Hand-over from the visit to a schools supplier.

They want a desktop robot arm kit with a gripper: four servo-driven axes, built by pupils aged 12 and up, then used for coding lessons in dry classrooms. They expect 3,000 kits a year.

**What it must do**
- Reach 160 mm from its turning axis and hold 20 g there.
- Swing 160° or more from side to side, and pick things up from the table it stands on.
- Open its gripper to 75 mm, and also pinch a playing card.
- Stand on the table by itself, loaded and at full reach anywhere in its swing. Clamps are not allowed on school desks.
- Give each axis its own hand control, plus one control that stores a pose for replay.
- Run for one hour, a full lesson, on one charge.

**What it must fit**
- The schools' Uno R3 controller boards: 68.6 × 53.3 mm, four 3.2 mm holes, at least 6 V in. The USB and power sockets must stay reachable once the arm is built.
- The rechargeable blocks they already own, in the 9 V size: 7.4 V, 0.65 Ah, up to 48.5 × 26.5 × 17.5 mm, studs 12.7 mm apart. Pupils change these themselves.

**Limits**
- Base no larger than 140 × 110 mm, so that two kits share a desk.
- No more than 350 g complete, because of postage.
- Pupils have small screwdrivers and spanners. They do not solder.

**Money and our shop**
The supplier's price leaves us 35 euros a kit for parts and labour. We are a sign and display workshop. I can promise 2,000 euros for all tooling together, and two people for the work.

## Design

## What 20 g at arm's length asks

The worst pose is the arm straight out and level. I plan 65 mm from shoulder to elbow, 46.5 mm on to the jaw pivots and 67.5 mm to the tips: 179 mm in all. With estimated link masses, the moment at the shoulder is:

20 g × 178 + upper arm 33 × 32 + forearm 21 × 105 + jaws 7 × 141 = 7,800 g mm, or 0.077 N m.

A 9 g micro servo stalls at 0.18 N m, and I rate it at half of that for holding. One type then serves all four axes, which helps towards the 35 euros.

| Axis | Needs | Servo gives, rated / stall | Carried by |
|---|---|---|---|
| Base | about 0.0044 N m for a 0.4 s ramp to 100°/s (0.001 kg m² × 4.4 rad/s²) | 0.09 / 0.18 N m | the servo's own bearing |
| Shoulder | 0.077 N m to hold; 0.084 N m for a moment when it and the elbow ramp together | 0.09 / 0.18 N m | horn and idle pivot |
| Elbow | 0.036 N m to hold; 0.040 N m for a moment when it and the shoulder do | 0.09 / 0.18 N m | horn and idle pivot |
| Claw | 0.2 N to lift | 0.67 / 1.3 N at each tip | horn; the other jaw on a journal |

Tip force is half the torque over 67.5 mm. At a friction of 0.3, two tips at 0.67 N hold 0.4 N, twice the load.

## The choices that set the layout

| Choice | Alternative | Why it loses |
|---|---|---|
| Elbow and claw servos in the arm | Servos in the base, with rods | Saves 0.016 of 0.077 N m, which the servo can spare, and adds rods and pivots for pupils to set |
| Two jaws geared together | Parallel-jaw linkage | More links and pivots for pupils to set, at the far end, where each 10 g adds 0.014 N m at the shoulder |
| Turning axis 16.5 mm behind the nose | Axis in the middle of the base | Reach beyond the nose falls from 162 to 118 mm |
| 2 mm acrylic sheet | 1 mm steel sheet | The two decks alone, with their uprights, grow from 47 to 156 g, and the kit from 300 to about 410 g |
| Cut and folded sheet parts | Moulded parts | Seven moulds from 2,000 euros leaves under 290 euros each |

## Staying on its feet

Stretched to the far side with its load, the robot has its centre of mass at (87 g × 11.5 mm + 7,800) / 277 g = 32 mm from the base's centre line. This takes 190 g for the base, centred on that line, and so 257 g for the robot. I budget 300 g; the difference would lie mostly in the base, and help. The far feet stand at 41 mm, so 9 mm is left. A fifth foot goes under the nose.

That holds at rest. A stop from a plain micro servo's full 500°/s carries 25 times the energy of one from 100°/s, and I expect it to throw the loaded robot over. Pupils write programs of their own, so the limit sits in the servos: their own drivers ramp each move over 0.4 s and keep to 100°/s, which may make each servo dearer. Shoulder and elbow stopping together then tip the robot with 0.007 N m, and the outward pull of the swinging arm adds 0.006 N m (0.08 N, 72 mm up); 277 g × 9 mm, or 0.024 N m, holds the feet down.

## Board, battery and controls in one base

The base is two decks, 122 × 94 mm overall and 22 mm apart inside. The controller stands on 5 mm standoffs, with an expansion board plugged in above it. The longest solder tails end 1 mm under the upper deck.

The battery lies on the expansion board, in a window of the upper deck, and snaps onto upright contacts. It slides off the contacts and lifts out without tools. The USB socket lies beside the near upright, and a 12 mm notch in that upright passes the power plug.

Four potentiometers with knobs stand in a row at the rear, behind the half circle that the arm sweeps when it leans forward. They use four analogue inputs. The record button stands ahead of them.

The battery holds 7.4 × 0.65 = 4.8 Wh. A 5 V, 3 A converter feeds the servos, which draw 2.4 A with all four stalled; its parts are not in the model yet. The controller is fed separately and sees 6.1 V from an empty battery by estimate, only 0.1 V above its minimum. This has to be measured with the servos stalled; if it dips under 6 V, the feed needs a diode with less drop.

## Joints held on both sides

At shoulder and elbow, one cheek is screwed to the servo's horn and the other turns on a 4 mm shoulder screw. The lock nut seats on the end of the screw's shoulder, so it can be tight while the joint stays free. The cheeks' mid-planes are 38.9 mm apart, which turns sideways tipping into small radial loads on the servo's plain bore.

Two 1.6 mm tapping screws, 10.5 mm apart, carry the torque of each of these horns: 0.18 / 0.0105 = 17 N each at stall. Their holes in the sheet have no clearance, so the screws also locate the horn.

The base has no second bearing. Its servo takes the full tipping moment.

## The claw

Both jaws have gear teeth of module 1 on 16 mm centres. At 40° each, the tips are 90 mm apart. The servo can be sent 4° past shut, to take up play and press on a card.

In a centred grip at stall, the teeth pass 0.09 N m / 8 mm = 11 N. On a 2 mm face I estimate 15 to 23 MPa at the root. If the idle finger alone is blocked, this doubles.

## Pieces and processes

| Piece | Material | Process | What it asks of the shape |
|---|---|---|---|
| Lower deck | acrylic, 2 mm | laser | one flat outline |
| Upper deck, turret, upper arm, forearm, two jaws | acrylic, 2 mm | laser, then hot folds | 2 mm inside radius; notches where a fold ends inside the sheet |
| Jaw spacer | aluminium 6061-T6 | turned, black anodised | round, with the thread in one end |
| Expansion and control boards | FR4 | etched, drilled, soldered before the kit is packed | sockets, so that pupils only plug in |

A sign workshop already cuts and folds acrylic. The new tooling is fold jigs, with a pin through the pivot holes to keep opposite cheeks in line.

Bought parts include the servos with horns, potentiometers, knobs, switches, connectors, battery contacts, screws and stick-on feet.

## Leads

The elbow and claw leads run down the open front of the upper arm in spiral wrap. The shoulder lead joins them at its foot, and they pass round the base servo under the turret. The base servo's lead comes out between the decks and joins there. All four arch into their plugs outside the turret's 23 mm sweep, and this detour is the slack for base and shoulder.

## Build and service

1. Controller and expansion board go onto the lower deck.
2. Control board and base servo go onto the upper deck. Nuts sit in slots in the uprights, and five screws from below close the base.
3. Each servo is run to mid-travel, and the claw's to shut, before its horn goes on.
4. Turret, upper arm and forearm follow. Each idle pivot goes in before its servo, while a driver can still reach it.
5. The jaws are meshed, then leads, knobs and battery go on.

A failed shoulder or elbow servo comes out of the front of the arm after its screws.

## Check against the brief

| Target | Verdict |
|---|---|
| 160 mm reach | Met: 179 mm |
| 20 g at full reach | Torque within my own rating by calculation: 0.077 N m, 0.084 while ramping, against 0.09; the servo's heat over a lesson is to be tested, and may call for a stronger one at the shoulder; the base servo's bearing under the same tipping moment is to be tested |
| 160° swing | Met: 180° |
| Pick from the table | Met: with the upper arm 60° forward and the forearm about 70° down, the lower fingers' tips are at the table |
| 75 mm opening | Met: 90 mm |
| Pinch a card | To be tested |
| Stand unclamped | At rest, 9 mm inside the feet by estimate; moving, 0.007 + 0.006 = 0.013 N m tips it by estimate and 0.024 N m holds it; to be tested |
| Control for each axis, pose button | Met in hardware: four knobs, one button; the software for storing and replay has to be written |
| One hour | 1.2 h at an estimated 4 W average; to be tested |
| Controller and battery fit, with access | Met in size: standoffs on the Uno's four holes, 49.9 mm for the 48.5 mm battery, a 12 mm notch for an 11 mm power plug, USB socket clear of the upright; 6 V supply to be measured |
| Base 140 × 110 mm | Met: 122 × 94 mm |
| 350 g | 300 g by estimate; to be weighed |
| Pupils' tools, no soldering | Met: cross-recess screws, hexagon nuts, boards soldered beforehand |
| Dry classrooms | Met; the servos are unsealed |
| 3,000 a year, two people | Labour time to be tested |
| 35 euros | Not costed; served by one servo type and sheet parts, but servos that limit their speed may cost more; parts and labour have to be priced before release |
| 2,000 euros tooling | Not costed; no moulds, but the fold jigs need a price |

These points stay open:
- The turret will lean by whatever play the base servo has. If the bearing test goes badly, it needs a second bearing.
- The jaws swing, so at 75 mm each face slopes about 32° and a smooth, wide object can slip out: a friction of 0.3 holds only to 17°. The tips need pads with a friction above tan 32° = 0.62.
- A finger blocked at stall loads the gear roots hardest; this needs a test. At 30 to 46 MPa, acrylic won't last under repeated blocking, so the gears need a wider face or the claw servo a torque limit.
- There are no brakes, so the arm can drop when switched off. The pupils' guide must have it lowered first; the supplier has yet to say if that is enough.

design.py (build123d, millimetres) builds the pieces and their assembly, and ends with product, the parts list, where each made piece names the folder of its shop programs. Its other words: bodies: what moves as one, the first standing still; joins: how the copies of a body hold; joints: a tree, each at 0 in the pose drawn; holds_by: the pair that keeps a setting, or hand, or load; couples: gears, screws, belts and cables; cables: drawn only; order: each copy with the way it comes from, and how far; show: about six seconds of the product at work; in_place: wound, tied or threaded where it sits; yearly: how many are made in a year; spec: the ratings, loads, sizes and flows of such a product; drives: what moves each axis; tools: tool points with their payload. Part 1 of 2:

FILE: design.py
"""Four-axis desktop servo arm kit: folded black acrylic, four micro servos, four knobs and a record button."""

import math

from build123d import *


# The arm points to -x and the USB socket to -y. In the links' own frames x is forward, z up, and the horns lie on the -y side.

# Sheet
T = 2
BEND_R = 2
FOLD = BEND_R + T
RELIEF = 1.5  # a notch at each end of a fold keeps the sheet from cracking
M3_HOLE, M2_HOLE = 3.3, 2.3
HORN_HOLE = 5
TAPPER_D, TAPPER_L = 1.6, 5  # their holes in the sheet have no clearance, so the screws locate each horn like dowels

# Base
FOOT_D, FOOT_H = 11, 5
# The arm stands forward and to the far side, so one foot lies under the nose and two at the far edge
FEET = [(23, -33), (6, 11), (30, 41), (116, 41), (112, -37)]
DECK_L, DECK_R = 122, 4
NOSE_HALF = 20
LOWER_HALF, UPPER_HALF = 47, 45
UPPER_NOSE_X = 3
WALL_H = 24
LOWER_TOP = FOOT_H + T
DECK_TOP = LOWER_TOP + WALL_H
FRONT_WALL = (-16, 16)
NEAR_WALL, FAR_WALL = (54, 102), (42, 102)
JACK_GAP_W, JACK_SILL = 12, 7  # passes a 5.5 x 2.1 plug with a body of 11 to the controller's power jack
NEAR_SCREWS, FAR_SCREWS = (67, 91), (55, 89)
SLOT_H, NUT_SLOT, NUT_LEDGE = 8.5, (5.7, 2.6), 2.2  # takes an ISO 4032 M3 nut
WALL_SCREWS = [(UPPER_NOSE_X + T / 2, 0), *[(x, T / 2 - UPPER_HALF) for x in NEAR_SCREWS], *[(x, UPPER_HALF - T / 2) for x in FAR_SCREWS]]
WINDOW_X, WINDOW_Y, BUTTON_HOLE = (33, 75), (-28, 35), 14
BASE_AXIS = (16.5, 11.5)

# Micro servo; heights count from the underside of its ears
SERVO_L, SERVO_W, SERVO_BELOW = 22.5, 11.8, 14.5
SERVO_MID = (SERVO_W - SERVO_L) / 2
EAR_SPAN, EAR_T, EAR_PITCH = 32.4, 2.5, 28
EAR_HOLES = (SERVO_MID + EAR_PITCH / 2, SERVO_MID - EAR_PITCH / 2)
CASE_TOP, TOWER_TOP, SPLINE_TOP = 8, 13, 16.2
SPLINE_D, SPLINE_TEETH = 4.8, 20  # the 9 g servo's standard spline
SERVO_WINDOW = (23, 12.4)
LEAD_Z = 3.5 - SERVO_BELOW
HORN_TOP, HORN_T, HUB_D, HUB_H, HORN_SEAT, HORN_PILOT = 18, 1.5, 7, 4.3, 17, 1.1
ARM_HORN_HOLES = [(5, 0), (15.5, 0)]  # two fitted screws carry the torque, 17 N each at stall
CROSS_HORN_HOLES = [(6.5, 0), (-6.5, 0), (0, 12.5), (0, -12.5)]  # the base horn's screws

# Links; the y sizes are outer faces, stacked up from the servo between them
CHEEK_R, DRIVE_CHEEK_R = 7, 6.5  # an ear screw and its driver pass the edge of the driven cheek
FLOOR_BOSS_R = 11  # the turret's floor widens round the horn's hub and short arms
DRIVE_CHEEK_Y = -19
EAR_Y = DRIVE_CHEEK_Y + T + HORN_TOP
DRIVE_FLANGE_Y = EAR_Y - EAR_T - T
THIN_HEAD_H, SERVO_ROOM = 0.8, 1  # between the pivot's head and the servo, which slides in with its horn on
IDLE_FLANGE_Y = EAR_Y + SERVO_BELOW + SERVO_ROOM + THIN_HEAD_H + T
PIVOT_PLAY = 0.6  # takes up the scatter of the folds
PIVOT_D, PIVOT_L, PIVOT_THREAD = 4, 5, 5  # the idle cheek turns on the screw's plain shoulder, and the lock nut seats on its end
FLANGE_HOLE, CHEEK_HOLE = PIVOT_D + 0.1, PIVOT_D + 0.2
IDLE_CHEEK_Y = IDLE_FLANGE_Y + PIVOT_PLAY + T
TURRET_Z = DECK_TOP + HORN_TOP - HORN_T - T
SHOULDER_H = 26
ARM_L, ARM_END = 65, 13
ARM_SPAN = (-ARM_END, ARM_L + ARM_END)
ARM_FRONT = 6.5
ARM_BACK = -(SERVO_WINDOW[1] / 2 + FOLD)  # the servos' ears lie flat, clear of the fold's radius
ARM_TABS = [(-ARM_END, -SERVO_MID - SERVO_WINDOW[0] / 2),
            (SERVO_WINDOW[0] / 2 - SERVO_MID, ARM_L + SERVO_MID - SERVO_WINDOW[0] / 2),
            (ARM_L + SERVO_MID + SERVO_WINDOW[0] / 2, ARM_L + ARM_END)]
PLATE_X, PLATE_TOP = (19.3, 58.5), 7.5
WAIST_X, LOBE_X = 32, 61
CLAW_X, CLAW_Y = 46.5, -5
CLAW_EAR_Z = PLATE_TOP - T - EAR_T
JAW_Z = CLAW_EAR_Z + HORN_TOP

# Jaws; x runs from the pivot along the fold, and y away from the other jaw
MODULE, TEETH, PRESSURE_ANGLE, BACKLASH = 1, 16, 25, 0.2
JAW_CENTRES = MODULE * TEETH
JAW_SWING = 130  # each jaw, from shut; the tips are 90 mm apart at 40 degrees
JAW_SQUEEZE = 4  # the servo is sent this far past shut, which takes up the play and presses on a thin card
JAW_SPLAY = 8  # the fold's angle to the claw's centre line when shut
JAW_L, JAW_TIP_W, JAW_GAP = 67.5, 4.5, 0.1
GRIP_PITCH, GRIP_LAND, GRIP_DEPTH, GRIP_NOTCHES = 3.7, 1.2, 1.2, 3
JAW_EDGE, JAW_KNEE_X = 5, 39.5
JAW_FOLD_X, JAW_FOLD_Y = (21.5, 36), 5.5
JAW_ROOT = (5, -5)
JAW_WINDOW = [(9, -2.9), (51, -11.2), (36.5, -1.5)]
LAYER_DROP, LAYER_START = 12, 18  # the lower fingers pass 1.5 over the forearm, for the scatter of the folds
JAW_WEB_Z = (FOLD - LAYER_DROP, T - FOLD)
JAW_BORE, JAW_END_PLAY = 5, 0.1
WASHER_D, WASHER_T = 9, 0.8  # ISO 7093 M3; keeps the idle jaw on its journal
WASHER_Z = JAW_Z + T + JAW_END_PLAY
SPACER_D, SPACER_BORE, SPACER_CHAMFER = 7, 3.2, 0.3
SPACER_L = JAW_Z - PLATE_TOP
# The spacer's journal is shorter than the sheet is thick: the screw runs down in its thread until the jaw just turns, and the lock nut jams it there
JOURNAL_D, JOURNAL_L, SPACER_THREAD = JAW_BORE - 0.2, T - 0.3, 6

# Controller: the Arduino Uno R3 pattern, in the Uno's own coordinates
PCB_T, PITCH = 1.6, 2.54
UNO_AT = (85.5, -37.5)
UNO_OUTLINE = [(0, 0), (66.04, 0), (66.04, 2.54), (68.58, 5.08), (68.58, 37.85), (66.04, 40.39), (66.04, 51.82), (64.52, 53.34), (0, 53.34)]
UNO_HOLES = [(13.97, 2.54), (15.24, 50.8), (66.04, 7.62), (66.04, 35.56)]
UNO_ROWS = {"power": (27.94, 2.54, 8), "analogue": (50.8, 2.54, 6), "digital low": (45.72, 50.8, 8), "digital high": (18.8, 50.8, 10)}
UNO_JACK_Y = 7.8
JACK_GAP = tuple(UNO_AT[0] - UNO_JACK_Y + side * JACK_GAP_W / 2 for side in (-1, 1))
NEAR_FOLDS = [(NEAR_WALL[0], JACK_GAP[0]), (JACK_GAP[1], NEAR_WALL[1])]
STANDOFF_H, SOCKET_H, PIN_W, CONTACT_W, CONTACT_GRIP = 5, 8.5, 0.64, 1.1, 0.04
STANDOFF_FLATS, STANDOFF_STUD, STANDOFF_TAP = 4.7, 5, 4
UNO_TOP = LOWER_TOP + STANDOFF_H + PCB_T

# Expansion board
SHIELD_Z = UNO_TOP + SOCKET_H + PITCH
SHIELD_TOP = SHIELD_Z + PCB_T  # the longest solder tails end 1 under the upper deck
SHIELD_X, SHIELD_Y, SHIELD_R = (32, 95.5), (-27, 32), 2
PIN_DRILL, SWITCH_DRILL, LUG_DRILL, PH_DRILL = 1, 0.9, 1.3, 0.8
HEADER_AT, HEADER_ROWS = (42.8, 23.5), 14  # the 5 V pin of D0; ground to the rear, signal to the front and just outside the turret's sweep
SERVO_ROWS = (4, 5, 6, 7)  # D4 to D7
STACKING_PIN_Z, HEADER_PIN_Z = (-PITCH - 6, 3), (-3, PITCH + 6)
PLUG_H = 14
SWITCH_AT, SWITCH_W, SWITCH_H, SWITCH_TRAVEL = (40.5, -21), 7, 8, 2
SWITCH_PINS = [(x, y) for y in (-2.5, 2.5) for x in (-2, 0, 2)]
BUTTON_AT, BUTTON_W, BUTTON_H, STEM_TOP, STEM_W, BUTTON_TRAVEL = (84, -17), 12, 3.5, 7.3, 3.8, 0.3
BUTTON_PINS = [(x, y) for y in (-2.5, 2.5) for x in (-6.25, 6.25)]
BATTERY_X, BATTERY_END = 60.5, -24
BATTERY_W, BATTERY_T, BATTERY_L, STUD_L, STUD_PITCH = 26.5, 17.5, 45.5, 3, 12.7  # IEC 6LR61, largest size
CLIP_Y = BATTERY_END + BATTERY_L + STUD_L + 2
CLIP_W = 11.4
CLIP_PINS = [(-4.2, 3.2), (0, 0.4), (4.2, 3.2)]  # one leg under the plate, one under each wing
PH_PINS = [(0, 2 * k - 5) for k in range(6)]  # JST PH, 6 ways, from pin 1; the control cable is wired pin for pin
PH_W, PH_T, PH_H, PH_FLOOR, PH_PLUG_L, PH_TAIL = 13.9, 4.5, 6, 1.5, 6.5, 3.4
SHIELD_SOCKET_AT, CONTROL_SOCKET_AT = (90, 3), (111.5, 0)

# Control board, potentiometers, knobs and button cap
KNOB_X, KNOB_PITCH, POT_SWING = 107, 21, 300
KNOBS = [(KNOB_X, (1.5 - k) * KNOB_PITCH) for k in range(4)]
POT_TURNS = (90, 270, 90, 270)  # their pins face each other in pairs
POT_H, BUSH_D, BUSH_L, SHAFT_D, SHAFT_L, SHAFT_TEETH = 10, 7, 5, 6, 17.5, 18  # 9 mm potentiometer with M7 x 0.75 bush
POT_PINS, POT_LUGS = [(-7.5, -2.5), (-7.5, 0), (-7.5, 2.5)], [(0, -4.8), (0, 4.8)]
CONTROL_TOP = DECK_TOP - T - POT_H
CONTROL_X, CONTROL_HALF, CONTROL_R = (99.5, 114.5), 37.5, 4
KNOB_Z = DECK_TOP + 0.8
SKIRT_D, SKIRT_H, NECK_D, NECK_Z, KNOB_TOP_D, SHELL_H, KNOB_H = 15, 2.8, 11.4, 4.8, 10.3, 15.8, 17
RIBS, RIB_D = 12, 1.3
CORE_D, CORE_FOOT_D, CORE_Z, CORE_CAP_D, POINTER_W = 8.3, 8.05, 4, 9.6, 2.2
PRESS, RIB_PRESS, SHAFT_GRIP = 0.06, 0.09, 3
CAP_D, CAP_RIM_D, CAP_RIM_H, CAP_H, CAP_WALL, CAP_GRIP, CAP_SOCKET = 11.5, 13, 1.3, 5.7, 1.2, 2.2, 1
CAP_Z = SHIELD_TOP + STEM_TOP - CAP_GRIP + CAP_SOCKET

# Leads and their spiral wrap
WIRE_D, WIRE_PITCH = 1.1, 1.15
WRAP_D, WRAP_WALL, WRAP_PITCH, WRAP_GAP, WRAP_TURNS = 7.4, 0.5, 8, 1, 6
WRAP_AT = (13, 7, -9)

YAW, LEAN, DIP, OPEN = 0, 6, 44, 12
POINTERS = (150, 100, 205, 120)

LOW = (Align.CENTER, Align.CENTER, Align.MIN)
HIGH = (Align.CENTER, Align.CENTER, Align.MAX)


def mid(span):
    return (span[0] + span[1]) / 2


def size(span):
    return span[1] - span[0]


def polar(r, degrees):
    return r * math.cos(math.radians(degrees)), r * math.sin(math.radians(degrees))


def placed(points, at, turn=0):
    """Points of a part that is turned about z and set down at a place."""
    c, s = polar(1, turn)
    return [(at[0] + c * x - s * y, at[1] + s * x + c * y) for x, y in points]


def tangent(r, to, side):
    """Where a line from a point touches a circle about the origin; side 1 is anticlockwise from the point."""
    return polar(r, math.degrees(math.atan2(to[1], to[0]) + side * math.acos(r / math.hypot(*to))))


def patch(xs, ys, mode=Mode.ADD):
    """A rectangle in the open sketch, between two pairs of bounds."""
    with Locations((mid(xs), mid(ys))):
        Rectangle(abs(size(xs)), abs(size(ys)), mode=mode)


def block(xs, ys, zs, mode=Mode.ADD):
    """A box in the open part, between three pairs of bounds."""
    with Locations((mid(xs), mid(ys), mid(zs))):
        Box(abs(size(xs)), abs(size(ys)), abs(size(zs)), mode=mode)


def holes(points, d):
    with Locations(*points):
        Circle(d / 2, mode=Mode.SUBTRACT)


def relief_ends(span):
    """The middles of the notches at both ends of a fold."""
    return span[0] - RELIEF / 2, span[1] + RELIEF / 2


def turned(profile):
    """A half section (r, z) to revolve about z."""
    with BuildSketch(Plane.XZ) as s:
        Polygon(*profile, align=None)
    return s.sketch


def serration(d, teeth, z):
    with BuildSketch(Plane.XY.offset(z)) as s:
        Polygon(*[polar(d / 2 - 0.25 * (k % 2), 180 * k / teeth) for k in range(2 * teeth)], align=None)
    return s.sketch


def bend(centre, first, second):
    """The section of a square fold about centre, between two outward directions."""
    with BuildSketch(Plane(centre, x_dir=first, z_dir=Vector(first).cross(Vector(second)))) as s:
        Circle(FOLD)
        Circle(BEND_R, mode=Mode.SUBTRACT)
        Rectangle(FOLD, FOLD, align=Align.MIN, mode=Mode.INTERSECT)
    return s.sketch


def upright(y):
    """The xz plane at y; what is drawn on it grows toward -y."""
    return Plane.XZ.offset(-y)


# ---------------------------------------------------------------- base

def deck_outline(nose_x, half):
    corner_x = nose_x + half - NOSE_HALF
    with BuildSketch() as s:
        Polygon((nose_x, -NOSE_HALF), (corner_x, -half), (DECK_L, -half), (DECK_L, half), (corner_x, half), (nose_x, NOSE_HALF), align=None)
        fillet(s.vertices(), DECK_R)
    return s.sketch


def lower_deck_panel():
    with BuildSketch() as s:
        add(deck_outline(0, LOWER_HALF))
        holes(WALL_SCREWS + placed(UNO_HOLES, UNO_AT, 90), M3_HOLE)
    return s.sketch


def make_lower_deck():
    with BuildPart() as p:
        extrude(lower_deck_panel(), amount=T)
    return p.part


def servo_mount():
    """The window and screw holes of a micro servo, about its output."""
    with BuildSketch() as s:
        with Locations((SERVO_MID, 0)):
            Rectangle(*SERVO_WINDOW)
        with Locations(*[(x, 0) for x in EAR_HOLES]):
            Circle(M2_HOLE / 2)
    return s.sketch


def upper_deck_panel():
    with BuildSketch() as s:
        add(deck_outline(UPPER_NOSE_X, UPPER_HALF))
        patch((0, UPPER_NOSE_X + FOLD), (FRONT_WALL[0] - RELIEF, FRONT_WALL[1] + RELIEF), Mode.SUBTRACT)
        holes([(UPPER_NOSE_X + FOLD, y) for y in relief_ends(FRONT_WALL)], RELIEF)
        for wall, side in ((NEAR_WALL, -1), (FAR_WALL, 1)):
            patch((wall[0] - RELIEF, wall[1] + RELIEF), (side * (UPPER_HALF - FOLD), side * LOWER_HALF), Mode.SUBTRACT)
            holes([(x, side * (UPPER_HALF - FOLD)) for x in relief_ends(wall)], RELIEF)
        with Locations((mid(WINDOW_X), mid(WINDOW_Y))):
            RectangleRounded(size(WINDOW_X), size(WINDOW_Y), 1.5, mode=Mode.SUBTRACT)
        with Locations(BUTTON_AT):
            RectangleRounded(BUTTON_HOLE, BUTTON_HOLE, 1, mode=Mode.SUBTRACT)
        with Locations(BASE_AXIS):
            add(servo_mount(), rotation=90, mode=Mode.SUBTRACT)
        holes(KNOBS, BUSH_D + 0.5)
    return s.sketch


def wall_panel(span, screws, gap=None):
    """An upright, seen from the side, with a cross slot for each screw and nut."""
    with BuildSketch() as s:
        patch(span, (0, WALL_H - FOLD))
        for u in screws:
            patch((u - M3_HOLE / 2, u + M3_HOLE / 2), (0, SLOT_H), Mode.SUBTRACT)
            patch((u - NUT_SLOT[0] / 2, u + NUT_SLOT[0] / 2), (NUT_LEDGE, NUT_LEDGE + NUT_SLOT[1]), Mode.SUBTRACT)
        if gap:
            patch(gap, (JACK_SILL, WALL_H), Mode.SUBTRACT)
    return s.sketch


def make_upper_deck():
    z = WALL_H - FOLD
    with BuildPart() as p:
        extrude(Plane.XY.offset(WALL_H - T) * upper_deck_panel(), amount=T, dir=(0, 0, 1))
        extrude(bend((UPPER_NOSE_X + FOLD, 0, z), (0, 0, 1), (-1, 0, 0)), amount=size(FRONT_WALL) / 2, both=True)
        extrude(Plane.YZ.offset(UPPER_NOSE_X) * wall_panel(FRONT_WALL, [0]), amount=T, dir=(1, 0, 0))
        for span in NEAR_FOLDS:
            extrude(bend((mid(span), FOLD - UPPER_HALF, z), (0, 0, 1), (0, -1, 0)), amount=size(span) / 2, both=True)
        extrude(upright(-UPPER_HALF) * wall_panel(NEAR_WALL, NEAR_SCREWS, JACK_GAP), amount=T, dir=(0, 1, 0))
        extrude(bend((mid(FAR_WALL), UPPER_HALF - FOLD, z), (0, 0, 1), (0, 1, 0)), amount=size(FAR_WALL) / 2, both=True)
        extrude(upright(UPPER_HALF) * wall_panel(FAR_WALL, FAR_SCREWS), amount=T, dir=(0, -1, 0))
    return p.part


# ---------------------------------------------------------------- turret, upper arm, forearm

def turret_floor_panel():
    with BuildSketch() as s:
        patch((-CHEEK_R, CHEEK_R), (DRIVE_CHEEK_Y + FOLD, IDLE_CHEEK_Y - FOLD))
        Circle(FLOOR_BOSS_R)
        fillet(s.vertices().filter_by(lambda v: 0 < abs(v.Y) < FLOOR_BOSS_R and abs(v.X) < FLOOR_BOSS_R - 1), 4)
        holes([(0, 0)], HUB_D + 0.2)
        holes(CROSS_HORN_HOLES, TAPPER_D)
    return s.sketch


def turret_cheek_panel(driven):
    r = DRIVE_CHEEK_R if driven else CHEEK_R
    x, z = tangent(r, (CHEEK_R, FOLD - SHOULDER_H), 1)
    with BuildSketch() as s:
        Polygon((-CHEEK_R, FOLD), (CHEEK_R, FOLD), (x, SHOULDER_H + z), (-x, SHOULDER_H + z), align=None)
        with Locations((0, SHOULDER_H)):
            Circle(r)
        holes([(0, SHOULDER_H)], HORN_HOLE if driven else CHEEK_HOLE)
        if driven:
            holes(placed(ARM_HORN_HOLES, (0, SHOULDER_H), -90), TAPPER_D)
    return s.sketch


def make_turret():
    with BuildPart() as p:
        extrude(turret_floor_panel(), amount=T, dir=(0, 0, 1))
        for y, side in ((DRIVE_CHEEK_Y, -1), (IDLE_CHEEK_Y, 1)):
            extrude(bend((0, y - side * FOLD, FOLD), (0, 0, -1), (0, side, 0)), amount=CHEEK_R, both=True)
            extrude(upright(y) * turret_cheek_panel(side < 0), amount=T, dir=(0, -side, 0))
    return p.part


def arm_web_panel():
    with BuildSketch() as s:
        patch((DRIVE_FLANGE_Y + FOLD, IDLE_FLANGE_Y - FOLD), ARM_SPAN)
    return s.sketch


def arm_flange_panel(driven):
    """The driven flange is three tabs, with a servo in each gap."""
    with BuildSketch() as s:
        for span in ARM_TABS if driven else [ARM_SPAN]:
            patch((ARM_BACK + FOLD, ARM_FRONT), span)
        fillet(s.vertices().group_by(Axis.X)[-1], 1.5)
        if driven:
            holes([(0, z) for x in EAR_HOLES for z in (-x, ARM_L + x)], M2_HOLE)
        else:
            holes([(0, 0), (0, ARM_L)], FLANGE_HOLE)
    return s.sketch


def make_upper_arm():
    with BuildPart() as p:
        extrude(Plane.YZ.offset(ARM_BACK) * arm_web_panel(), amount=T, dir=(1, 0, 0))
        for y, side, spans in ((DRIVE_FLANGE_Y, -1, ARM_TABS), (IDLE_FLANGE_Y, 1, [ARM_SPAN])):
            for span in spans:
                extrude(bend((ARM_BACK + FOLD, y - side * FOLD, mid(span)), (-1, 0, 0), (0, side, 0)), amount=size(span) / 2, both=True)
            extrude(upright(y) * arm_flange_panel(side < 0), amount=T, dir=(0, -side, 0))
    return p.part


def forearm_plate_panel():
    with BuildSketch() as s:
        patch(PLATE_X, (DRIVE_CHEEK_Y + FOLD, IDLE_CHEEK_Y - FOLD))
        with Locations((CLAW_X, CLAW_Y)):
            add(servo_mount(), mode=Mode.SUBTRACT)
        holes([(CLAW_X, CLAW_Y + JAW_CENTRES)], M3_HOLE)
    return s.sketch


def forearm_cheek_panel(driven):
    r, fold_z, lobe_r = DRIVE_CHEEK_R if driven else CHEEK_R, PLATE_TOP - FOLD, FOLD
    waist, crest = (WAIST_X, fold_z - lobe_r), (PLATE_X[0] - RELIEF, PLATE_TOP)
    with BuildSketch() as s:
        Circle(r)
        Polygon(crest, tangent(r, crest, 1), tangent(r, waist, -1), waist, (LOBE_X, waist[1]), (LOBE_X, PLATE_TOP), align=None)
        with Locations((LOBE_X, fold_z)):
            Circle(lobe_r)
        patch((PLATE_X[0] - RELIEF, PLATE_X[1] + RELIEF), (fold_z, PLATE_TOP), Mode.SUBTRACT)
        holes([(x, fold_z) for x in relief_ends(PLATE_X)], RELIEF)
        holes([(0, 0)], HORN_HOLE if driven else CHEEK_HOLE)
        if driven:
            holes(ARM_HORN_HOLES, TAPPER_D)
    return s.sketch


def make_forearm():
    with BuildPart() as p:
        extrude(Plane.XY.offset(PLATE_TOP - T) * forearm_plate_panel(), amount=T, dir=(0, 0, 1))
        for y, side in ((DRIVE_CHEEK_Y, -1), (IDLE_CHEEK_Y, 1)):
            extrude(bend((mid(PLATE_X), y - side * FOLD, PLATE_TOP - FOLD), (0, 0, 1), (0, side, 0)), amount=size(PLATE_X) / 2, both=True)
            extrude(upright(y) * forearm_cheek_panel(side < 0), amount=T, dir=(0, -side, 0))
    return p.part


# ---------------------------------------------------------------- claw

def gear_tooth():
    """An involute tooth on the x axis, each flank an arc above the base circle. Below that, the root is one full round from tooth to tooth."""
    pitch_r = JAW_CENTRES / 2
    base_r, tip_r = pitch_r * math.cos(math.radians(PRESSURE_ANGLE)), pitch_r + MODULE
    involute = lambda r: math.tan(math.acos(base_r / r)) - math.acos(base_r / r)
    half = lambda r: math.degrees((math.pi * MODULE - BACKLASH) / (4 * pitch_r) + involute(pitch_r) - involute(r))
    gap = math.radians(180 / TEETH - half(base_r))
    root_r = base_r * (1 - math.sin(gap)) / math.cos(gap)
    with BuildSketch() as s:
        with BuildLine():
            for side in (-1, 1):
                root, foot = polar(root_r, side * 180 / TEETH), polar(base_r, side * half(base_r))
                Line((0, 0), root)
                TangentArc(root, foot, tangent=polar(1, side * (180 / TEETH - 90)))
                ThreePointArc(*[polar(r, side * half(r)) for r in (base_r, pitch_r + 0.2 * MODULE, tip_r)])
            Line(polar(tip_r, -half(tip_r)), polar(tip_r, half(tip_r)))
        make_face()
    return s.sketch, root_r


def jaw_layer_panel(top, driven=False):
    """A finger with its truss window and toothed tip; the top one has the gear at its root."""
    edge = JAW_GAP - JAW_CENTRES / 2
    grip = []
    for k in range(GRIP_NOTCHES, 0, -1):
        x = JAW_L - k * GRIP_PITCH
        grip += [(x - GRIP_LAND, edge), (x, edge), (x + 0.7, edge + GRIP_DEPTH), (x + GRIP_PITCH - GRIP_LAND - 0.7, edge + GRIP_DEPTH)]
    heel = (grip[0][0] - GRIP_DEPTH, edge + GRIP_DEPTH)
    tip = placed([heel, *grip, (JAW_L - GRIP_LAND, edge), (JAW_L, edge), (JAW_L, edge + JAW_TIP_W)], (0, 0), -JAW_SPLAY)
    with BuildSketch() as window:
        Polygon(*JAW_WINDOW, align=None)
        fillet(window.vertices(), 0.3)
    with BuildSketch() as s:
        Polygon((0, 0), JAW_ROOT, *tip, (JAW_KNEE_X, JAW_EDGE), (0, JAW_EDGE), align=None)
        fillet(s.vertices().sort_by(Axis.X)[-1], 1)
        patch((JAW_FOLD_X[0] - RELIEF, JAW_FOLD_X[1] + RELIEF), (JAW_FOLD_Y - FOLD, JAW_FOLD_Y), Mode.SUBTRACT)
        holes([(x, JAW_FOLD_Y - FOLD) for x in relief_ends(JAW_FOLD_X)], RELIEF)
        add(window.sketch, mode=Mode.SUBTRACT)
        if top:
            tooth, root_r = gear_tooth()
            step = 360 / TEETH
            first = -90 - JAW_SPLAY + (step if driven else 1.5 * step)
            Circle(root_r)
            for k in range(TEETH - 5):
                add(tooth, rotation=first - k * step)
            holes([(0, 0)], HORN_HOLE if driven else JAW_BORE)
            if driven:
                holes(ARM_HORN_HOLES, TAPPER_D)
        else:
            patch((LAYER_START, LAYER_START + 3.5), (JAW_ROOT[1] - 1, 0))
            patch((-1, LAYER_START), (-JAW_L, JAW_L), Mode.SUBTRACT)
    return s.sketch


def jaw_web_panel():
    with BuildSketch() as s:
        patch(JAW_FOLD_X, JAW_WEB_Z)
    return s.sketch


def jaw(driven):
    with BuildPart() as p:
        extrude(jaw_layer_panel(True, driven), amount=T, dir=(0, 0, 1))
        for z, up in zip(JAW_WEB_Z, (-1, 1)):
            extrude(bend((mid(JAW_FOLD_X), JAW_FOLD_Y - FOLD, z), (0, 0, up), (0, 1, 0)), amount=size(JAW_FOLD_X) / 2, both=True)
        extrude(upright(JAW_FOLD_Y) * jaw_web_panel(), amount=T, dir=(0, -1, 0))
        extrude(Plane.XY.offset(-LAYER_DROP) * jaw_layer_panel(False), amount=T, dir=(0, 0, 1))
        if driven:
            mirror(about=Plane.XZ, mode=Mode.REPLACE)
    return p.part


def make_driven_jaw():
    return jaw(True)


def make_idle_jaw():
    return jaw(False)


def make_jaw_spacer():
    """The idle jaw lies on its shoulder and turns on its journal; the M3 thread is in the upper end."""
    with BuildPart() as p:
        Cylinder(SPACER_D / 2, SPACER_L, align=LOW)
        chamfer(p.edges().filter_by(GeomType.CIRCLE), SPACER_CHAMFER)
        Cylinder(JOURNAL_D / 2, SPACER_L + JOURNAL_L, align=LOW)
        chamfer(p.faces().sort_by(Axis.Z)[-1].edges(), SPACER_CHAMFER)
        Hole(1.5)
        Cylinder(SPACER_BORE / 2, SPACER_L + JOURNAL_L - SPACER_THREAD, align=LOW, mode=Mode.SUBTRACT)
    return p.part


def make_jaw_washer():
    with BuildPart() as p:
        Cylinder(WASHER_D / 2, WASHER_T, align=LOW)
        Hole(1.6)
    return p.part


# ---------------------------------------------------------------- servo and horns

def make_servo_case():
    with BuildPart() as p:
        with Locations((SERVO_MID, 0, -SERVO_BELOW)):
            Box(SERVO_L, SERVO_W, SERVO_BELOW + CASE_TOP, align=LOW)
        fillet(p.edges().filter_by(Axis.Z), 0.7)
        with Locations((SERVO_MID, 0)):
            Box(EAR_SPAN, SERVO_W, EAR_T, align=LOW)
        with Locations((0, 0, CASE_TOP)):
            Cylinder(SERVO_W / 2 - 0.1, TOWER_TOP - CASE_TOP, align=LOW)
            with Locations((-6.3, 0)):
                Cylinder(2.8, TOWER_TOP - CASE_TOP, align=LOW)
        fillet(p.faces().sort_by(Axis.Z)[-1].edges(), 0.4)
        with BuildSketch():
            for x, out in zip(EAR_HOLES, (1, -1)):
                with Locations((x, 0)):
                    Circle(1.1)
                patch((x, x + 3 * out), (-0.5, 0.5))
        extrude(amount=EAR_T, mode=Mode.SUBTRACT)
        with Locations((0, 0, TOWER_TOP)):
            Cylinder(SPLINE_D / 2 + 0.05, 4, align=HIGH, mode=Mode.SUBTRACT)
        for z in (-2, LEAD_Z):  # seams between top, middle and bottom case
            with BuildSketch(Plane.XY.offset(z)):
                with Locations((SERVO_MID, 0)):
                    Rectangle(SERVO_L + 1, SERVO_W + 1)
                    RectangleRounded(SERVO_L - 0.4, SERVO_W - 0.4, 0.5, mode=Mode.SUBTRACT)
            extrude(amount=0.15, both=True, mode=Mode.SUBTRACT)
        with Locations((SERVO_MID, 0, -SERVO_BELOW)):  # the four case screws lie in counterbores
            with GridLocations(SERVO_L - 3.6, SERVO_W - 3.6, 2, 2):
                Cylinder(1.1, 0.8, align=LOW, mode=Mode.SUBTRACT)
    return p.part


def make_servo_output():
    with BuildPart() as p:
        with Locations((0, 0, TOWER_TOP - 4)):
            Cylinder(SPLINE_D / 2, 4.3, align=LOW)
        extrude(serration(SPLINE_D, SPLINE_TEETH, TOWER_TOP + 0.3), amount=SPLINE_TOP - TOWER_TOP - 0.3)
        with Locations((0, 0, SPLINE_TOP)):
            Cylinder(1, 5, align=HIGH, mode=Mode.SUBTRACT)
    return p.part


def horn(tips, screw_holes):
    """A splined hub with a tapered arm to each tip (x, y, width at the hub)."""
    with BuildPart() as p:
        with BuildSketch(Plane.XY.offset(HORN_TOP - HORN_T)):
            for x, y, w in tips:
                corners = [(0, -w / 2), (math.hypot(x, y), -1.9), (math.hypot(x, y), 1.9), (0, w / 2)]
                Polygon(*placed(corners, (0, 0), math.degrees(math.atan2(y, x))), align=None)
                with Locations((x, y)):
                    Circle(1.9)
            holes(screw_holes, HORN_PILOT)
        extrude(amount=HORN_T)
        with Locations((0, 0, HORN_TOP)):
            Cylinder(HUB_D / 2, HUB_H, align=HIGH)
            CounterBoreHole(1.1, 2.3, HORN_TOP - HORN_SEAT)
        extrude(serration(SPLINE_D, SPLINE_TEETH, SPLINE_TOP), amount=-HUB_H, mode=Mode.SUBTRACT)
    return p.part


def make_arm_horn():
    return horn([(16.5, 0, 6.6)], ARM_HORN_HOLES + [(x, 0) for x in (7.6, 10.2, 12.8)])


def make_cross_horn():
    return horn([(x, y, 4.2 if x else 6.6) for x, y in CROSS_HORN_HOLES], CROSS_HORN_HOLES + [(0, y) for y in (-10, -7.5, -5, 5, 7.5, 10)])


# ---------------------------------------------------------------- knobs and button cap

def pointer_section(play):
    """The core's pointer, which also keys it in the shell's slot."""
    foot, head = POINTER_W / 2 - 0.2 + play, POINTER_W / 2 + play
    with BuildSketch(Plane.YZ) as s:
        Polygon((-foot, NECK_Z + 0.4 - play), (foot, NECK_Z + 0.4 - play), (head, SHELL_H), (-head, SHELL_H), align=None)
    return s.sketch


def make_knob_shell():
    skirt = SKIRT_D / 2
    with BuildPart() as p:
        revolve(turned([(0, 0), (skirt, 0), (skirt - 0.1, SKIRT_H), (NECK_D / 2, NECK_Z), (KNOB_TOP_D / 2, SHELL_H), (0, SHELL_H)]), Axis.Z)
        for k in range(1, RIBS):
            for z, d in ((NECK_Z - 0.6, NECK_D), (SHELL_H, KNOB_TOP_D)):
                with BuildSketch(Plane.XY.offset(z)):
                    with Locations(polar(d / 2 - 0.35, 360 * k / RIBS)):
                        Circle(RIB_D / 2)
            loft()
        revolve(turned([(0, 0), (6.25, 0), (6.15, 2), (CORE_FOOT_D / 2, CORE_Z), (0, CORE_Z)]), Axis.Z, mode=Mode.SUBTRACT)  # clears the potentiometer's nut
        with Locations((0, 0, CORE_Z)):  # the core's taper seat
            Cone(CORE_FOOT_D / 2, CORE_D / 2, SHELL_H - CORE_Z, align=LOW, mode=Mode.SUBTRACT)
        extrude(pointer_section(0.05), amount=skirt, dir=(1, 0, 0), mode=Mode.SUBTRACT)
    return p.part


def make_knob_core():
    r, cap, reach = (CORE_D + PRESS) / 2, CORE_CAP_D / 2, KNOB_TOP_D / 2 + 0.3
    with BuildPart() as p:
        extrude(pointer_section(0), amount=reach, dir=(1, 0, 0))
        revolve(turned([(0, NECK_Z), (reach - 0.12, NECK_Z), (reach, SHELL_H), (0, SHELL_H)]), Axis.Z, mode=Mode.INTERSECT)
        revolve(turned([(0, CORE_Z), ((CORE_FOOT_D + PRESS) / 2, CORE_Z), (r, SHELL_H), (cap, SHELL_H), (cap - 0.05, KNOB_H - 0.5), (cap - 0.6, KNOB_H), (0, KNOB_H)]), Axis.Z)
        grip = serration(SHAFT_D - RIB_PRESS, SHAFT_TEETH, DECK_TOP - T + SHAFT_L - KNOB_Z - SHAFT_GRIP)  # for a 6 mm T18 shaft
        extrude(grip, amount=SHAFT_GRIP, mode=Mode.SUBTRACT)
        loft([serration(SHAFT_D + 0.2, SHAFT_TEETH, CORE_Z), grip], mode=Mode.SUBTRACT)
    return p.part


def make_button_cap():
    r, rim, roof = CAP_D / 2, CAP_RIM_D / 2, CAP_H - CAP_WALL
    with BuildPart() as p:
        revolve(turned([(0, 0), (rim, 0), (rim - 0.05, CAP_RIM_H), (r, CAP_RIM_H), (r - 0.1, CAP_H), (0, CAP_H)]), Axis.Z)
        fillet(p.faces().sort_by(Axis.Z)[-1].edges(), 0.8)
        Cylinder(r - CAP_WALL, roof, align=LOW, mode=Mode.SUBTRACT)
        with BuildSketch(Plane.XY.offset(-CAP_SOCKET)):  # socket for the switch's 3.8 mm square stem
            RectangleRounded(STEM_W + 2.3, STEM_W + 2.3, 1.15)
        extrude(amount=roof + CAP_SOCKET)
        with Locations((0, 0, -CAP_SOCKET)):
            Box(STEM_W - PRESS, STEM_W - PRESS, CAP_GRIP, align=LOW, mode=Mode.SUBTRACT)
    return p.part


# ---------------------------------------------------------------- boards and what stands on them

def uno_row(name):
    x, y, count = UNO_ROWS[name]
    return [(x + k * PITCH, y) for k in range(count)]


UNO_PINS = [pin for name in UNO_ROWS for pin in uno_row(name)]
HEADER_PINS = [(c * PITCH, -row * PITCH) for row in range(HEADER_ROWS) for c in (-1, 0, 1)]
CLIPS = [(BATTERY_X + side * STUD_PITCH / 2, CLIP_Y) for side in (-1, 1)]


def make_controller():
    with BuildPart() as p:
        with BuildSketch():
            Polygon(*UNO_OUTLINE, align=None)
            holes(UNO_HOLES, 3.2)
        extrude(amount=-PCB_T)
    return p.part


def make_controller_usb_socket():
    with BuildPart() as p:  # USB type B
        block((-6.3, 9.9), (32.1, 44.1), (0, 10.9))
        with BuildSketch(Plane.YZ.offset(-6.3)):
            with Locations((38.1, 5.5)):
                Polygon((-4.2, -3.9), (4.2, -3.9), (4.2, 2.3), (2.6, 3.9), (-2.6, 3.9), (-4.2, 2.3), align=None)
                Rectangle(5.6, 3.2, mode=Mode.SUBTRACT)
        extrude(amount=9, mode=Mode.SUBTRACT)
        for y in (32.1, 44.1):  # a spring tongue is lanced from each side of the shell
            with BuildSketch(upright(y)):
                patch((-4.8, 2.5), (3.6, 7.4))
                patch((-4.1, 2.5), (4.3, 6.7), Mode.SUBTRACT)
            extrude(amount=0.4, both=True, mode=Mode.SUBTRACT)
    return p.part


def make_controller_parts():
    with BuildPart() as p:
        for name in UNO_ROWS:
            (x0, y), (x1, _) = uno_row(name)[0], uno_row(name)[-1]
            block((x0 - 1.25, x1 + 1.25), (y - 1.25, y + 1.25), (0, SOCKET_H))
        with Locations(*UNO_PINS):
            Box(CONTACT_W, CONTACT_W, SOCKET_H, align=LOW, mode=Mode.SUBTRACT)
        block((-1.8, 1.7), (3.3, 12.3), (0, 10.9))  # 5.5 x 2.1 power jack
        block((1.7, 10), (3.3, 12.3), (0, 6.4))
        with BuildSketch(Plane.YZ.offset(1.7)):
            with Locations((UNO_JACK_Y, 6.4)):
                Circle(4)
        extrude(amount=8.3)
        with BuildSketch(Plane.YZ.offset(-1.8)):
            with Locations((UNO_JACK_Y, 6.4)):
                Circle(3.15)
                Circle(1, mode=Mode.SUBTRACT)
        extrude(amount=9.5, mode=Mode.SUBTRACT)
        block((29, 64.5), (11.5, 21.3), (0, 7))  # ATmega328P in its socket
        block((17.5, 22.5), (32, 37), (0, 1))  # USB bridge
        block((4.5, 11), (15, 21.5), (0, 1.7))  # regulator
        block((13, 24), (24, 28.5), (0, 3.5))  # crystal
        with Locations((17.5, 9.5), (24.5, 9.5)):
            Cylinder(3.15, 5.4, align=LOW)
    return p.part


def socket_contacts(count):
    """The spring contacts in one socket strip."""
    with BuildPart() as p:
        with Locations(*[(k * PITCH, 0, SOCKET_H - 0.5) for k in range(count)]):
            Box(CONTACT_W, CONTACT_W, SOCKET_H - 0.5, align=HIGH)
            Box(PIN_W - CONTACT_GRIP, PIN_W - CONTACT_GRIP, 6.5, align=HIGH, mode=Mode.SUBTRACT)
    return p.part


def make_controller_reset_button():
    with BuildPart() as p:
        block((3, 9), (46.5, 52.5), (0, 3.2))
        with Locations((6, 49.5)):
            Cylinder(1.7, 4.6, align=LOW)
    return p.part


def make_expansion_board():
    with BuildPart() as p:
        with BuildSketch():
            with Locations((mid(SHIELD_X), mid(SHIELD_Y))):
                RectangleRounded(size(SHIELD_X), size(SHIELD_Y), SHIELD_R)
            holes(placed(UNO_PINS, UNO_AT, 90) + placed(HEADER_PINS, HEADER_AT), PIN_DRILL)
            holes(placed(SWITCH_PINS, SWITCH_AT), SWITCH_DRILL)
            holes(placed(BUTTON_PINS, BUTTON_AT) + [pin for at in CLIPS for pin in placed(CLIP_PINS, at)], LUG_DRILL)
            holes(placed(PH_PINS, SHIELD_SOCKET_AT), PH_DRILL)
        extrude(amount=PCB_T)
    return p.part


def make_control_board():
    with BuildPart() as p:
        with BuildSketch():
            with Locations((mid(CONTROL_X), 0)):
                RectangleRounded(size(CONTROL_X), 2 * CONTROL_HALF, CONTROL_R)
            for at, turn in zip(KNOBS, POT_TURNS):
                holes(placed(POT_PINS, at, turn), PIN_DRILL)
                with Locations(*placed(POT_LUGS, at, turn)):
                    SlotOverall(1.8, 1.1, rotation=turn + 90, mode=Mode.SUBTRACT)
            holes(placed(PH_PINS, CONTROL_SOCKET_AT), PH_DRILL)
        extrude(amount=PCB_T)
    return p.part


def legs(points, d, length=3):
    """Solder legs in the open part, down from z = 0."""
    with Locations(*points):
        Cylinder(d / 2, length, align=HIGH)


def pin_row(count, zs):
    """Square pins along x."""
    with BuildPart() as p:
        with Locations(*[(k * PITCH, 0, zs[0]) for k in range(count)]):
            Box(PIN_W, PIN_W, size(zs), align=LOW)
    return p.part


def stacking_header(count):
    with BuildPart() as p:
        block((-1.25, (count - 1) * PITCH + 1.25), (-1.25, 1.25), (-PITCH, 0))
        add(pin_row(count, STACKING_PIN_Z), mode=Mode.SUBTRACT)
    return p.part


def make_servo_header():
    with BuildPart() as p:
        block((-1.5 * PITCH, 1.5 * PITCH), (PITCH / 2 - HEADER_ROWS * PITCH, PITCH / 2), (0, PITCH))
        with Locations(*HEADER_PINS):
            Box(PIN_W, PIN_W, PITCH, align=LOW, mode=Mode.SUBTRACT)
    return p.part


def make_servo_plug():
    with BuildPart() as p:
        Box(3 * PITCH + 0.2, PITCH - 0.08, PLUG_H, align=LOW)
        chamfer(p.edges().filter_by(Axis.Z).group_by(Axis.Y)[-1], 0.5)
        with GridLocations(PITCH, 0, 3, 1):
            Box(PIN_W - CONTACT_GRIP, PIN_W - CONTACT_GRIP, 7, align=LOW, mode=Mode.SUBTRACT)
    return p.part


def make_power_switch():
    with BuildPart() as p:
        Box(SWITCH_W, SWITCH_W, SWITCH_H, align=LOW)
        with Locations((0, 0, SWITCH_H)):
            Box(4.1, 4.1, 2 + SWITCH_TRAVEL, align=HIGH, mode=Mode.SUBTRACT)
        legs(SWITCH_PINS, 0.7)
    return p.part


def make_power_plunger():
    with BuildPart() as p:
        block((-2, 2), (-2, 2), (SWITCH_H - 2, SWITCH_H + 4))
        block((-1.5, 1.5), (-1.1, 1.1), (SWITCH_H + 4, SWITCH_H + 7))
        chamfer(p.faces().sort_by(Axis.Z)[-1].edges(), 0.3)
    return p.part


def make_record_switch():
    with BuildPart() as p:
        Box(BUTTON_W, BUTTON_W, BUTTON_H, align=LOW)
        chamfer(p.edges().filter_by(Axis.Z), 0.6)
        with Locations((0, 0, BUTTON_H)):
            Cylinder(3.55, 1.5 + BUTTON_TRAVEL, align=HIGH, mode=Mode.SUBTRACT)
        with Locations(*[(x, y, 1.2) for x, y in BUTTON_PINS]):
            Cylinder(0.5, 4.2, align=HIGH)
    return p.part


def make_record_plunger():
    with BuildPart() as p:
        with Locations((0, 0, BUTTON_H - 1.5)):
            Cylinder(3.5, 2.3, align=LOW)
            Box(STEM_W, STEM_W, STEM_TOP - BUTTON_H + 1.5, align=LOW)
    return p.part


def make_pot_body():
    with BuildPart() as p:
        block((-6.5, 4.85), (-4.75, 4.75), (0, POT_H))
        block((-8, -6.5), (-3.2, 3.2), (0, 1))
        Cylinder(BUSH_D / 2, POT_H + BUSH_L, align=LOW)
        with Locations((0, 0, POT_H)):
            Cylinder(2.75, BUSH_L, align=LOW, mode=Mode.SUBTRACT)
        legs(POT_PINS, 0.8)
        with Locations(*POT_LUGS):
            Box(0.8, 1.1, 3, align=HIGH)
    return p.part


def make_pot_shaft():
    with BuildPart() as p:
        Cylinder(2.7, BUSH_L + 1, align=LOW)
        extrude(serration(SHAFT_D, SHAFT_TEETH, BUSH_L + 1), amount=SHAFT_L - BUSH_L - 1)
        block((-0.5, 0.5), (-SHAFT_D, SHAFT_D), (SHAFT_L - 7, SHAFT_L), Mode.SUBTRACT)  # the slit lets both halves spring in the knob
    return p.part


def stud_rivets():
    with BuildSketch(upright(BATTERY_L - 0.4)) as s:
        with GridLocations(STUD_PITCH, 0, 2, 1):
            Circle(1.5)
    return s.sketch


def make_battery():
    with BuildPart() as p:
        with BuildSketch(Plane.XZ):
            RectangleRounded(BATTERY_W, BATTERY_T, 4.5)
        extrude(amount=-BATTERY_L)
        fillet(p.edges().filter_by(Plane.XZ), 0.5)
        for y, inward in ((0, -0.4), (BATTERY_L, 0.4)):  # the jacket is rolled over both ends
            with BuildSketch(upright(y)):
                RectangleRounded(BATTERY_W - 3, BATTERY_T - 3, 3)
            extrude(amount=inward, mode=Mode.SUBTRACT)
        with BuildSketch(upright(0.4)):  # a dimple in the middle of its foot
            Circle(1)
        extrude(amount=-0.3, mode=Mode.SUBTRACT)
        extrude(stud_rivets(), amount=2, mode=Mode.SUBTRACT)
    return p.part


def make_battery_studs():
    with BuildPart() as p:
        with BuildSketch(upright(BATTERY_L - 0.4)):
            with Locations((-STUD_PITCH / 2, 0)):
                Circle(2.9)
            with Locations((STUD_PITCH / 2, 0)):
                RegularPolygon(4.2, 6)
                Circle(2.9, mode=Mode.SUBTRACT)
        extrude(amount=-STUD_L - 0.4)
        extrude(stud_rivets(), amount=2)
    return p.part


def battery_clip(socket):
    """An upright contact with a snap for the 9 V battery."""
    with BuildPart() as p:
        with BuildSketch(upright(0.8)):
            RectangleRounded(CLIP_W, BATTERY_T / 2 + 5.5, 1.5, align=(Align.CENTER, Align.MIN))
        extrude(amount=0.8)
        for x, y in CLIP_PINS[::2]:
            with BuildSketch(Plane.YZ.offset(x)):
                Polygon((0, 0), (y + 0.4, 0), (y + 0.4, 3), (0.8, BATTERY_T / 2 + 3), (0, BATTERY_T / 2 + 3), align=None)
            extrude(amount=0.4, both=True)
        with BuildSketch(upright(0)):
            with Locations((0, BATTERY_T / 2)):
                Circle(4 if socket else 2.9)
        extrude(amount=4.6)
        if socket:
            with BuildSketch(upright(-2)):
                with Locations((0, BATTERY_T / 2)):
                    Circle(2.9)
            extrude(amount=3, mode=Mode.SUBTRACT)
        with BuildSketch(upright(0.8)):  # the snap's eyelet
            with Locations((0, BATTERY_T / 2)):
                Circle(2.2)
        extrude(amount=-0.6)
        with BuildSketch(upright(0)):
            with Locations((0, BATTERY_T / 2)):
                Circle(1.1)
        extrude(amount=6, both=True, mode=Mode.SUBTRACT)
        with Locations(*CLIP_PINS):
            Box(0.8, 0.8, 3, align=HIGH)
    return p.part


def make_upright_socket():
    with BuildPart() as p:
        block((-1.7, PH_T - 1.7), (-PH_W / 2, PH_W / 2), (0, PH_H))
        block((-1.2, PH_T - 2.2), (0.5 - PH_W / 2, PH_W / 2 - 0.5), (PH_FLOOR, PH_H), Mode.SUBTRACT)
        block((-1.7, -1.2), (-2, 2), (PH_FLOOR, PH_H), Mode.SUBTRACT)
        legs(PH_PINS, 0.6, PH_TAIL)
    return p.part


def make_side_socket():
    with BuildPart() as p:
        block((-1.35, PH_H + 0.25), (-PH_W / 2, PH_W / 2), (0, PH_T))
        block((PH_FLOOR + 0.25, PH_H + 0.25), (0.5 - PH_W / 2, PH_W / 2 - 0.5), (0.5, PH_T - 0.5), Mode.SUBTRACT)
        block((PH_FLOOR + 0.25, PH_H + 0.25), (-2, 2), (PH_T - 0.5, PH_T), Mode.SUBTRACT)
        legs(PH_PINS, 0.6, PH_TAIL)
    return p.part


def make_control_plug():
    with BuildPart() as p:
        Box(PH_T - 1 + CONTACT_GRIP, PH_W - 1 + CONTACT_GRIP, PH_PLUG_L, align=LOW)
        block((-PH_T / 2, 0), (-1.9, 1.9), (0, PH_PLUG_L))  # key
    return p.part


# ---------------------------------------------------------------- standard parts

def pan_screw(d, length, head_d, head_h, point=0.2):
    r, rim = d / 2, head_d / 2
    with BuildPart() as p:
        revolve(turned([(0, -length), (r - point, -length), (r, 2 * point - length), (r, 0), (rim, 0), (rim, head_h), (0, head_h)]), Axis.Z)
        fillet(p.faces().sort_by(Axis.Z)[-1].edges(), min(0.55 * head_h, 0.45 * rim))
        with BuildSketch(Plane.XY.offset(head_h)):
            Rectangle(0.95 * rim, 0.26 * rim)
            Rectangle(0.26 * rim, 0.95 * rim)
        extrude(amount=-0.6 * head_h, mode=Mode.SUBTRACT)
    return p.part


def make_pivot_screw():
    with BuildPart() as p:
        add(pan_screw(3, PIVOT_L + PIVOT_THREAD, 7, THIN_HEAD_H))
        Cylinder(PIVOT_D / 2, PIVOT_L, align=HIGH)
        chamfer(p.edges().filter_by(GeomType.CIRCLE).filter_by_position(Axis.Z, -PIVOT_L - 0.1, 0.1 - PIVOT_L).sort_by(SortBy.RADIUS)[-1], 0.1)
    return p.part

def nut(d, flats, height, collar=0):
    with BuildPart() as p:
        with BuildSketch():
            RegularPolygon(flats / 2, 6, major_radius=False)
        extrude(amount=height)
        r = flats / 2 - 0.05
        revolve(turned([(0, 0), (r, 0), (r + 1, 0.55), (r + 1, height - 0.55), (r, height), (0, height)]), Axis.Z, mode=Mode.INTERSECT)
        if collar:
            Cylinder(2.6, height + collar, align=LOW)
            fillet(p.faces().sort_by(Axis.Z)[-1].edges(), 0.5)
        Hole(d / 2)
    return p.part


def make_standoff():
    with BuildPart() as p:
        with BuildSketch():
            RegularPolygon(STANDOFF_FLATS / 2, 6, major_radius=False)
        extrude(amount=STANDOFF_H)
        Cylinder(1.5, STANDOFF_STUD, align=HIGH)
        chamfer(p.faces().sort_by(Axis.Z)[0].edges(), 0.3)
        with Locations((0, 0, STANDOFF_H)):
            Hole(1.5, STANDOFF_TAP)
    return p.part


def make_foot():
    with BuildPart() as p:
        with BuildSketch(Plane.XZ):
            with BuildLine():
                Polyline((FOOT_D / 2, 0), (0, 0), (0, -FOOT_H), (1, -FOOT_H))
                TangentArc((1, -FOOT_H), (FOOT_D / 2, 0), tangent=(1, 0))
            make_face()
        revolve(axis=Axis.Z)
    return p.part


def make_spiral_wrap():
    """A coiled polyethylene band."""
    r, band = (WRAP_D - WRAP_WALL) / 2, WRAP_PITCH - WRAP_GAP
    with BuildPart() as p:
        with BuildLine() as path:
            Helix(WRAP_PITCH, WRAP_PITCH * WRAP_TURNS, r)
        with BuildSketch(Plane.XZ):
            with Locations((r, 0)):
                Rectangle(WRAP_WALL, band)
        sweep(path=path.line, is_frenet=True)
    return p.part


# ---------------------------------------------------------------- frames

TURRET = Pos(*BASE_AXIS, TURRET_Z) * Rot(0, 0, 180 + YAW)
SHOULDER = TURRET * Pos(0, 0, SHOULDER_H)
ARM = SHOULDER * Rot(0, LEAN, 0)
FOREARM = ARM * Pos(0, 0, ARM_L) * Rot(0, DIP - LEAN, 0)
DRIVEN_JAW = FOREARM * Pos(CLAW_X, CLAW_Y, JAW_Z) * Rot(0, 0, -JAW_SPLAY - OPEN)
IDLE_PIVOT = FOREARM * Pos(CLAW_X, CLAW_Y + JAW_CENTRES, 0)
IDLE_JAW = IDLE_PIVOT * Pos(0, 0, JAW_Z) * Rot(0, 0, JAW_SPLAY + OPEN)
FLIP = Rot(180, 0, 0)


def sideways(z, toward):
    """A servo or horn with its output to -y and its own x axis toward the direction given."""
    return Plane((0, EAR_Y, z), x_dir=toward, z_dir=(0, -1, 0)).location


SERVOS = [Pos(*BASE_AXIS, DECK_TOP) * Rot(0, 0, 90), ARM * sideways(0, (0, 0, -1)), ARM * sideways(ARM_L, (0, 0, 1)), FOREARM * Pos(CLAW_X, CLAW_Y, CLAW_EAR_Z)]
HORNS = [TURRET * Pos(0, 0, DECK_TOP - TURRET_Z), SHOULDER * sideways(0, (0, 0, -1)), FOREARM * sideways(0, (1, 0, 0)), DRIVEN_JAW * Pos(0, 0, -HORN_TOP)]
EAR_SCREWS = [(Pos(0, 0, EAR_T), Pos(0, 0, -T) * FLIP), *[(Pos(0, 0, EAR_T + T), FLIP)] * 2, (FLIP, Pos(0, 0, EAR_T + T))]  # head, nut
PIVOTS = [ARM * Pos(0, 0, z) * Rot(-90, 0, 0) for z in (0, ARM_L)]
UNO = Pos(*UNO_AT, UNO_TOP) * Rot(0, 0, 90)
STACK = Pos(*UNO_AT, SHIELD_Z) * Rot(0, 0, 90)
BATTERY = Pos(BATTERY_X, BATTERY_END, SHIELD_TOP + BATTERY_T / 2)
SHIELD_SOCKET = Pos(*SHIELD_SOCKET_AT, SHIELD_Z) * Rot(0, 180, 0)
CONTROL_SOCKET = Pos(*CONTROL_SOCKET_AT, CONTROL_TOP - PCB_T) * Rot(0, 180, 0)
CONTROL_PLUGS = [SHIELD_SOCKET * Pos(PH_T / 2 - 1.7, 0, PH_FLOOR), CONTROL_SOCKET * Pos(PH_FLOOR + 0.25, 0, PH_T / 2) * Rot(0, 90, 0)]
SERVO_PLUGS = [Pos(HEADER_AT[0], HEADER_AT[1] - row * PITCH, SHIELD_TOP + PITCH) for row in SERVO_ROWS]
KNOB_FRAMES = [Pos(*at, KNOB_Z) * Rot(0, 0, turn) for at, turn in zip(KNOBS, POINTERS)]
COLOURS = ("White", "Orange", "Yellow", "Red")

if __name__ == "__main__":
    servo_case, servo_output, arm_horn = make_servo_case(), make_servo_output(), make_arm_horn()
    knob_shell, knob_core, pot_body, pot_shaft = make_knob_shell(), make_knob_core(), make_pot_body(), make_pot_shaft()
    foot, standoff, servo_plug, control_plug = make_foot(), make_standoff(), make_servo_plug(), make_control_plug()
    thin_screw, board_screw, ear_screw = pan_screw(3, 10, 6, THIN_HEAD_H), pan_screw(3, 5, 4.4, 1.8), pan_screw(2, 8, 4, 1.6)
    horn_screw, tapper, pivot_screw = pan_screw(2, 5, 4, 1.6), pan_screw(TAPPER_D, TAPPER_L, 2.8, 0.8, 0.4), make_pivot_screw()
    plain_nut, ear_nut, lock_nut, pot_nut = nut(3, 5.5, 2.4), nut(2, 4, 1.6), nut(3, 5.5, 2.4, 1.6), nut(BUSH_D, 10, 2)
    header_8, pins_8, contacts_8, header_pins = stacking_header(8), pin_row(8, STACKING_PIN_Z), socket_contacts(8), pin_row(HEADER_ROWS, HEADER_PIN_Z)
    standoffs = placed(UNO_HOLES, UNO_AT, 90)

    assembly = Compound(children=[
        Pos(0, 0, FOOT_H) * make_lower_deck(),  # Lower deck-1
        Pos(0, 0, LOWER_TOP) * make_upper_deck(),  # Upper deck-1
        *[Pos(*at, FOOT_H) * foot for at in FEET],  # Foot
        *[Pos(*at, FOOT_H) * FLIP * thin_screw for at in WALL_SCREWS],  # Wall screw
        *[Pos(*at, LOWER_TOP + NUT_LEDGE) * Rot(0, 0, 90 if k else 0) * plain_nut for k, at in enumerate(WALL_SCREWS)],  # Wall nut
        *[Pos(*at, LOWER_TOP) * standoff for at in standoffs],  # Standoff
        *[Pos(*at, FOOT_H) * FLIP * plain_nut for at in standoffs],  # Standoff nut
        *[Pos(*at, UNO_TOP) * board_screw for at in standoffs],  # Board screw
        UNO * make_controller(),  # Controller-1
        UNO * make_controller_usb_socket(),  # Controller USB socket-1
        UNO * make_controller_parts(),  # Controller headers and chips-1
        *[UNO * Pos(*uno_row(name)[0]) * contacts_8 for name in ("power", "digital low")],  # Controller contacts 8
        UNO * Pos(*uno_row("analogue")[0]) * socket_contacts(6),  # Controller contacts 6-1
        UNO * Pos(*uno_row("digital high")[0]) * socket_contacts(10),  # Controller contacts 10-1
        UNO * make_controller_reset_button(),  # Controller reset button-1
        Pos(0, 0, SHIELD_Z) * make_expansion_board(),  # Expansion board-1
        *[STACK * Pos(*uno_row(name)[0]) * header_8 for name in ("power", "digital low")],  # Stacking header 8
        STACK * Pos(*uno_row("analogue")[0]) * stacking_header(6),  # Stacking header 6-1
        STACK * Pos(*uno_row("digital high")[0]) * stacking_header(10),  # Stacking header 10-1
        *[STACK * Pos(*uno_row(name)[0]) * pins_8 for name in ("power", "digital low")],  # Stacking pins 8
        STACK * Pos(*uno_row("analogue")[0]) * pin_row(6, STACKING_PIN_Z),  # Stacking pins 6-1
        STACK * Pos(*uno_row("digital high")[0]) * pin_row(10, STACKING_PIN_Z),  # Stacking pins 10-1
        Pos(*HEADER_AT, SHIELD_TOP) * make_servo_header(),  # Servo header-1
        *[Pos(*at, SHIELD_TOP) * Rot(0, 0, -90) * header_pins for at in placed(HEADER_PINS[:3], HEADER_AT)],  # Servo header pins
        *[at * servo_plug for at in SERVO_PLUGS],  # Servo plug
        Pos(*SWITCH_AT, SHIELD_TOP) * make_power_switch(),  # Power switch-1
        Pos(*SWITCH_AT, SHIELD_TOP) * make_power_plunger(),  # Power plunger-1
        Pos(*BUTTON_AT, SHIELD_TOP) * make_record_switch(),  # Record switch-1
        Pos(*BUTTON_AT, SHIELD_TOP) * make_record_plunger(),  # Record plunger-1
        Pos(*BUTTON_AT, CAP_Z) * make_button_cap(),  # Button cap-1
        Pos(*CLIPS[0], SHIELD_TOP) * battery_clip(True),  # Plus clip-1
        Pos(*CLIPS[1], SHIELD_TOP) * battery_clip(False),  # Minus clip-1
        BATTERY * make_battery(),  # Battery-1
        BATTERY * make_battery_studs(),  # Battery studs-1
        SHIELD_SOCKET * make_upright_socket(),  # Upright socket-1
        CONTROL_SOCKET * make_side_socket(),  # Side socket-1
        *[at * control_plug for at in CONTROL_PLUGS],  # Control plug
        Pos(0, 0, CONTROL_TOP - PCB_T) * make_control_board(),  # Control board-1
        *[Pos(*at, CONTROL_TOP) * Rot(0, 0, turn) * pot_body for at, turn in zip(KNOBS, POT_TURNS)],  # Potentiometer
        *[at * Pos(0, 0, DECK_TOP - T - KNOB_Z) * pot_shaft for at in KNOB_FRAMES],  # Potentiometer shaft
        *[Pos(*at, DECK_TOP) * pot_nut for at in KNOBS],  # Potentiometer nut
        *[at * knob_shell for at in KNOB_FRAMES],  # Knob shell
        KNOB_FRAMES[0] * knob_core,  # White knob core-1
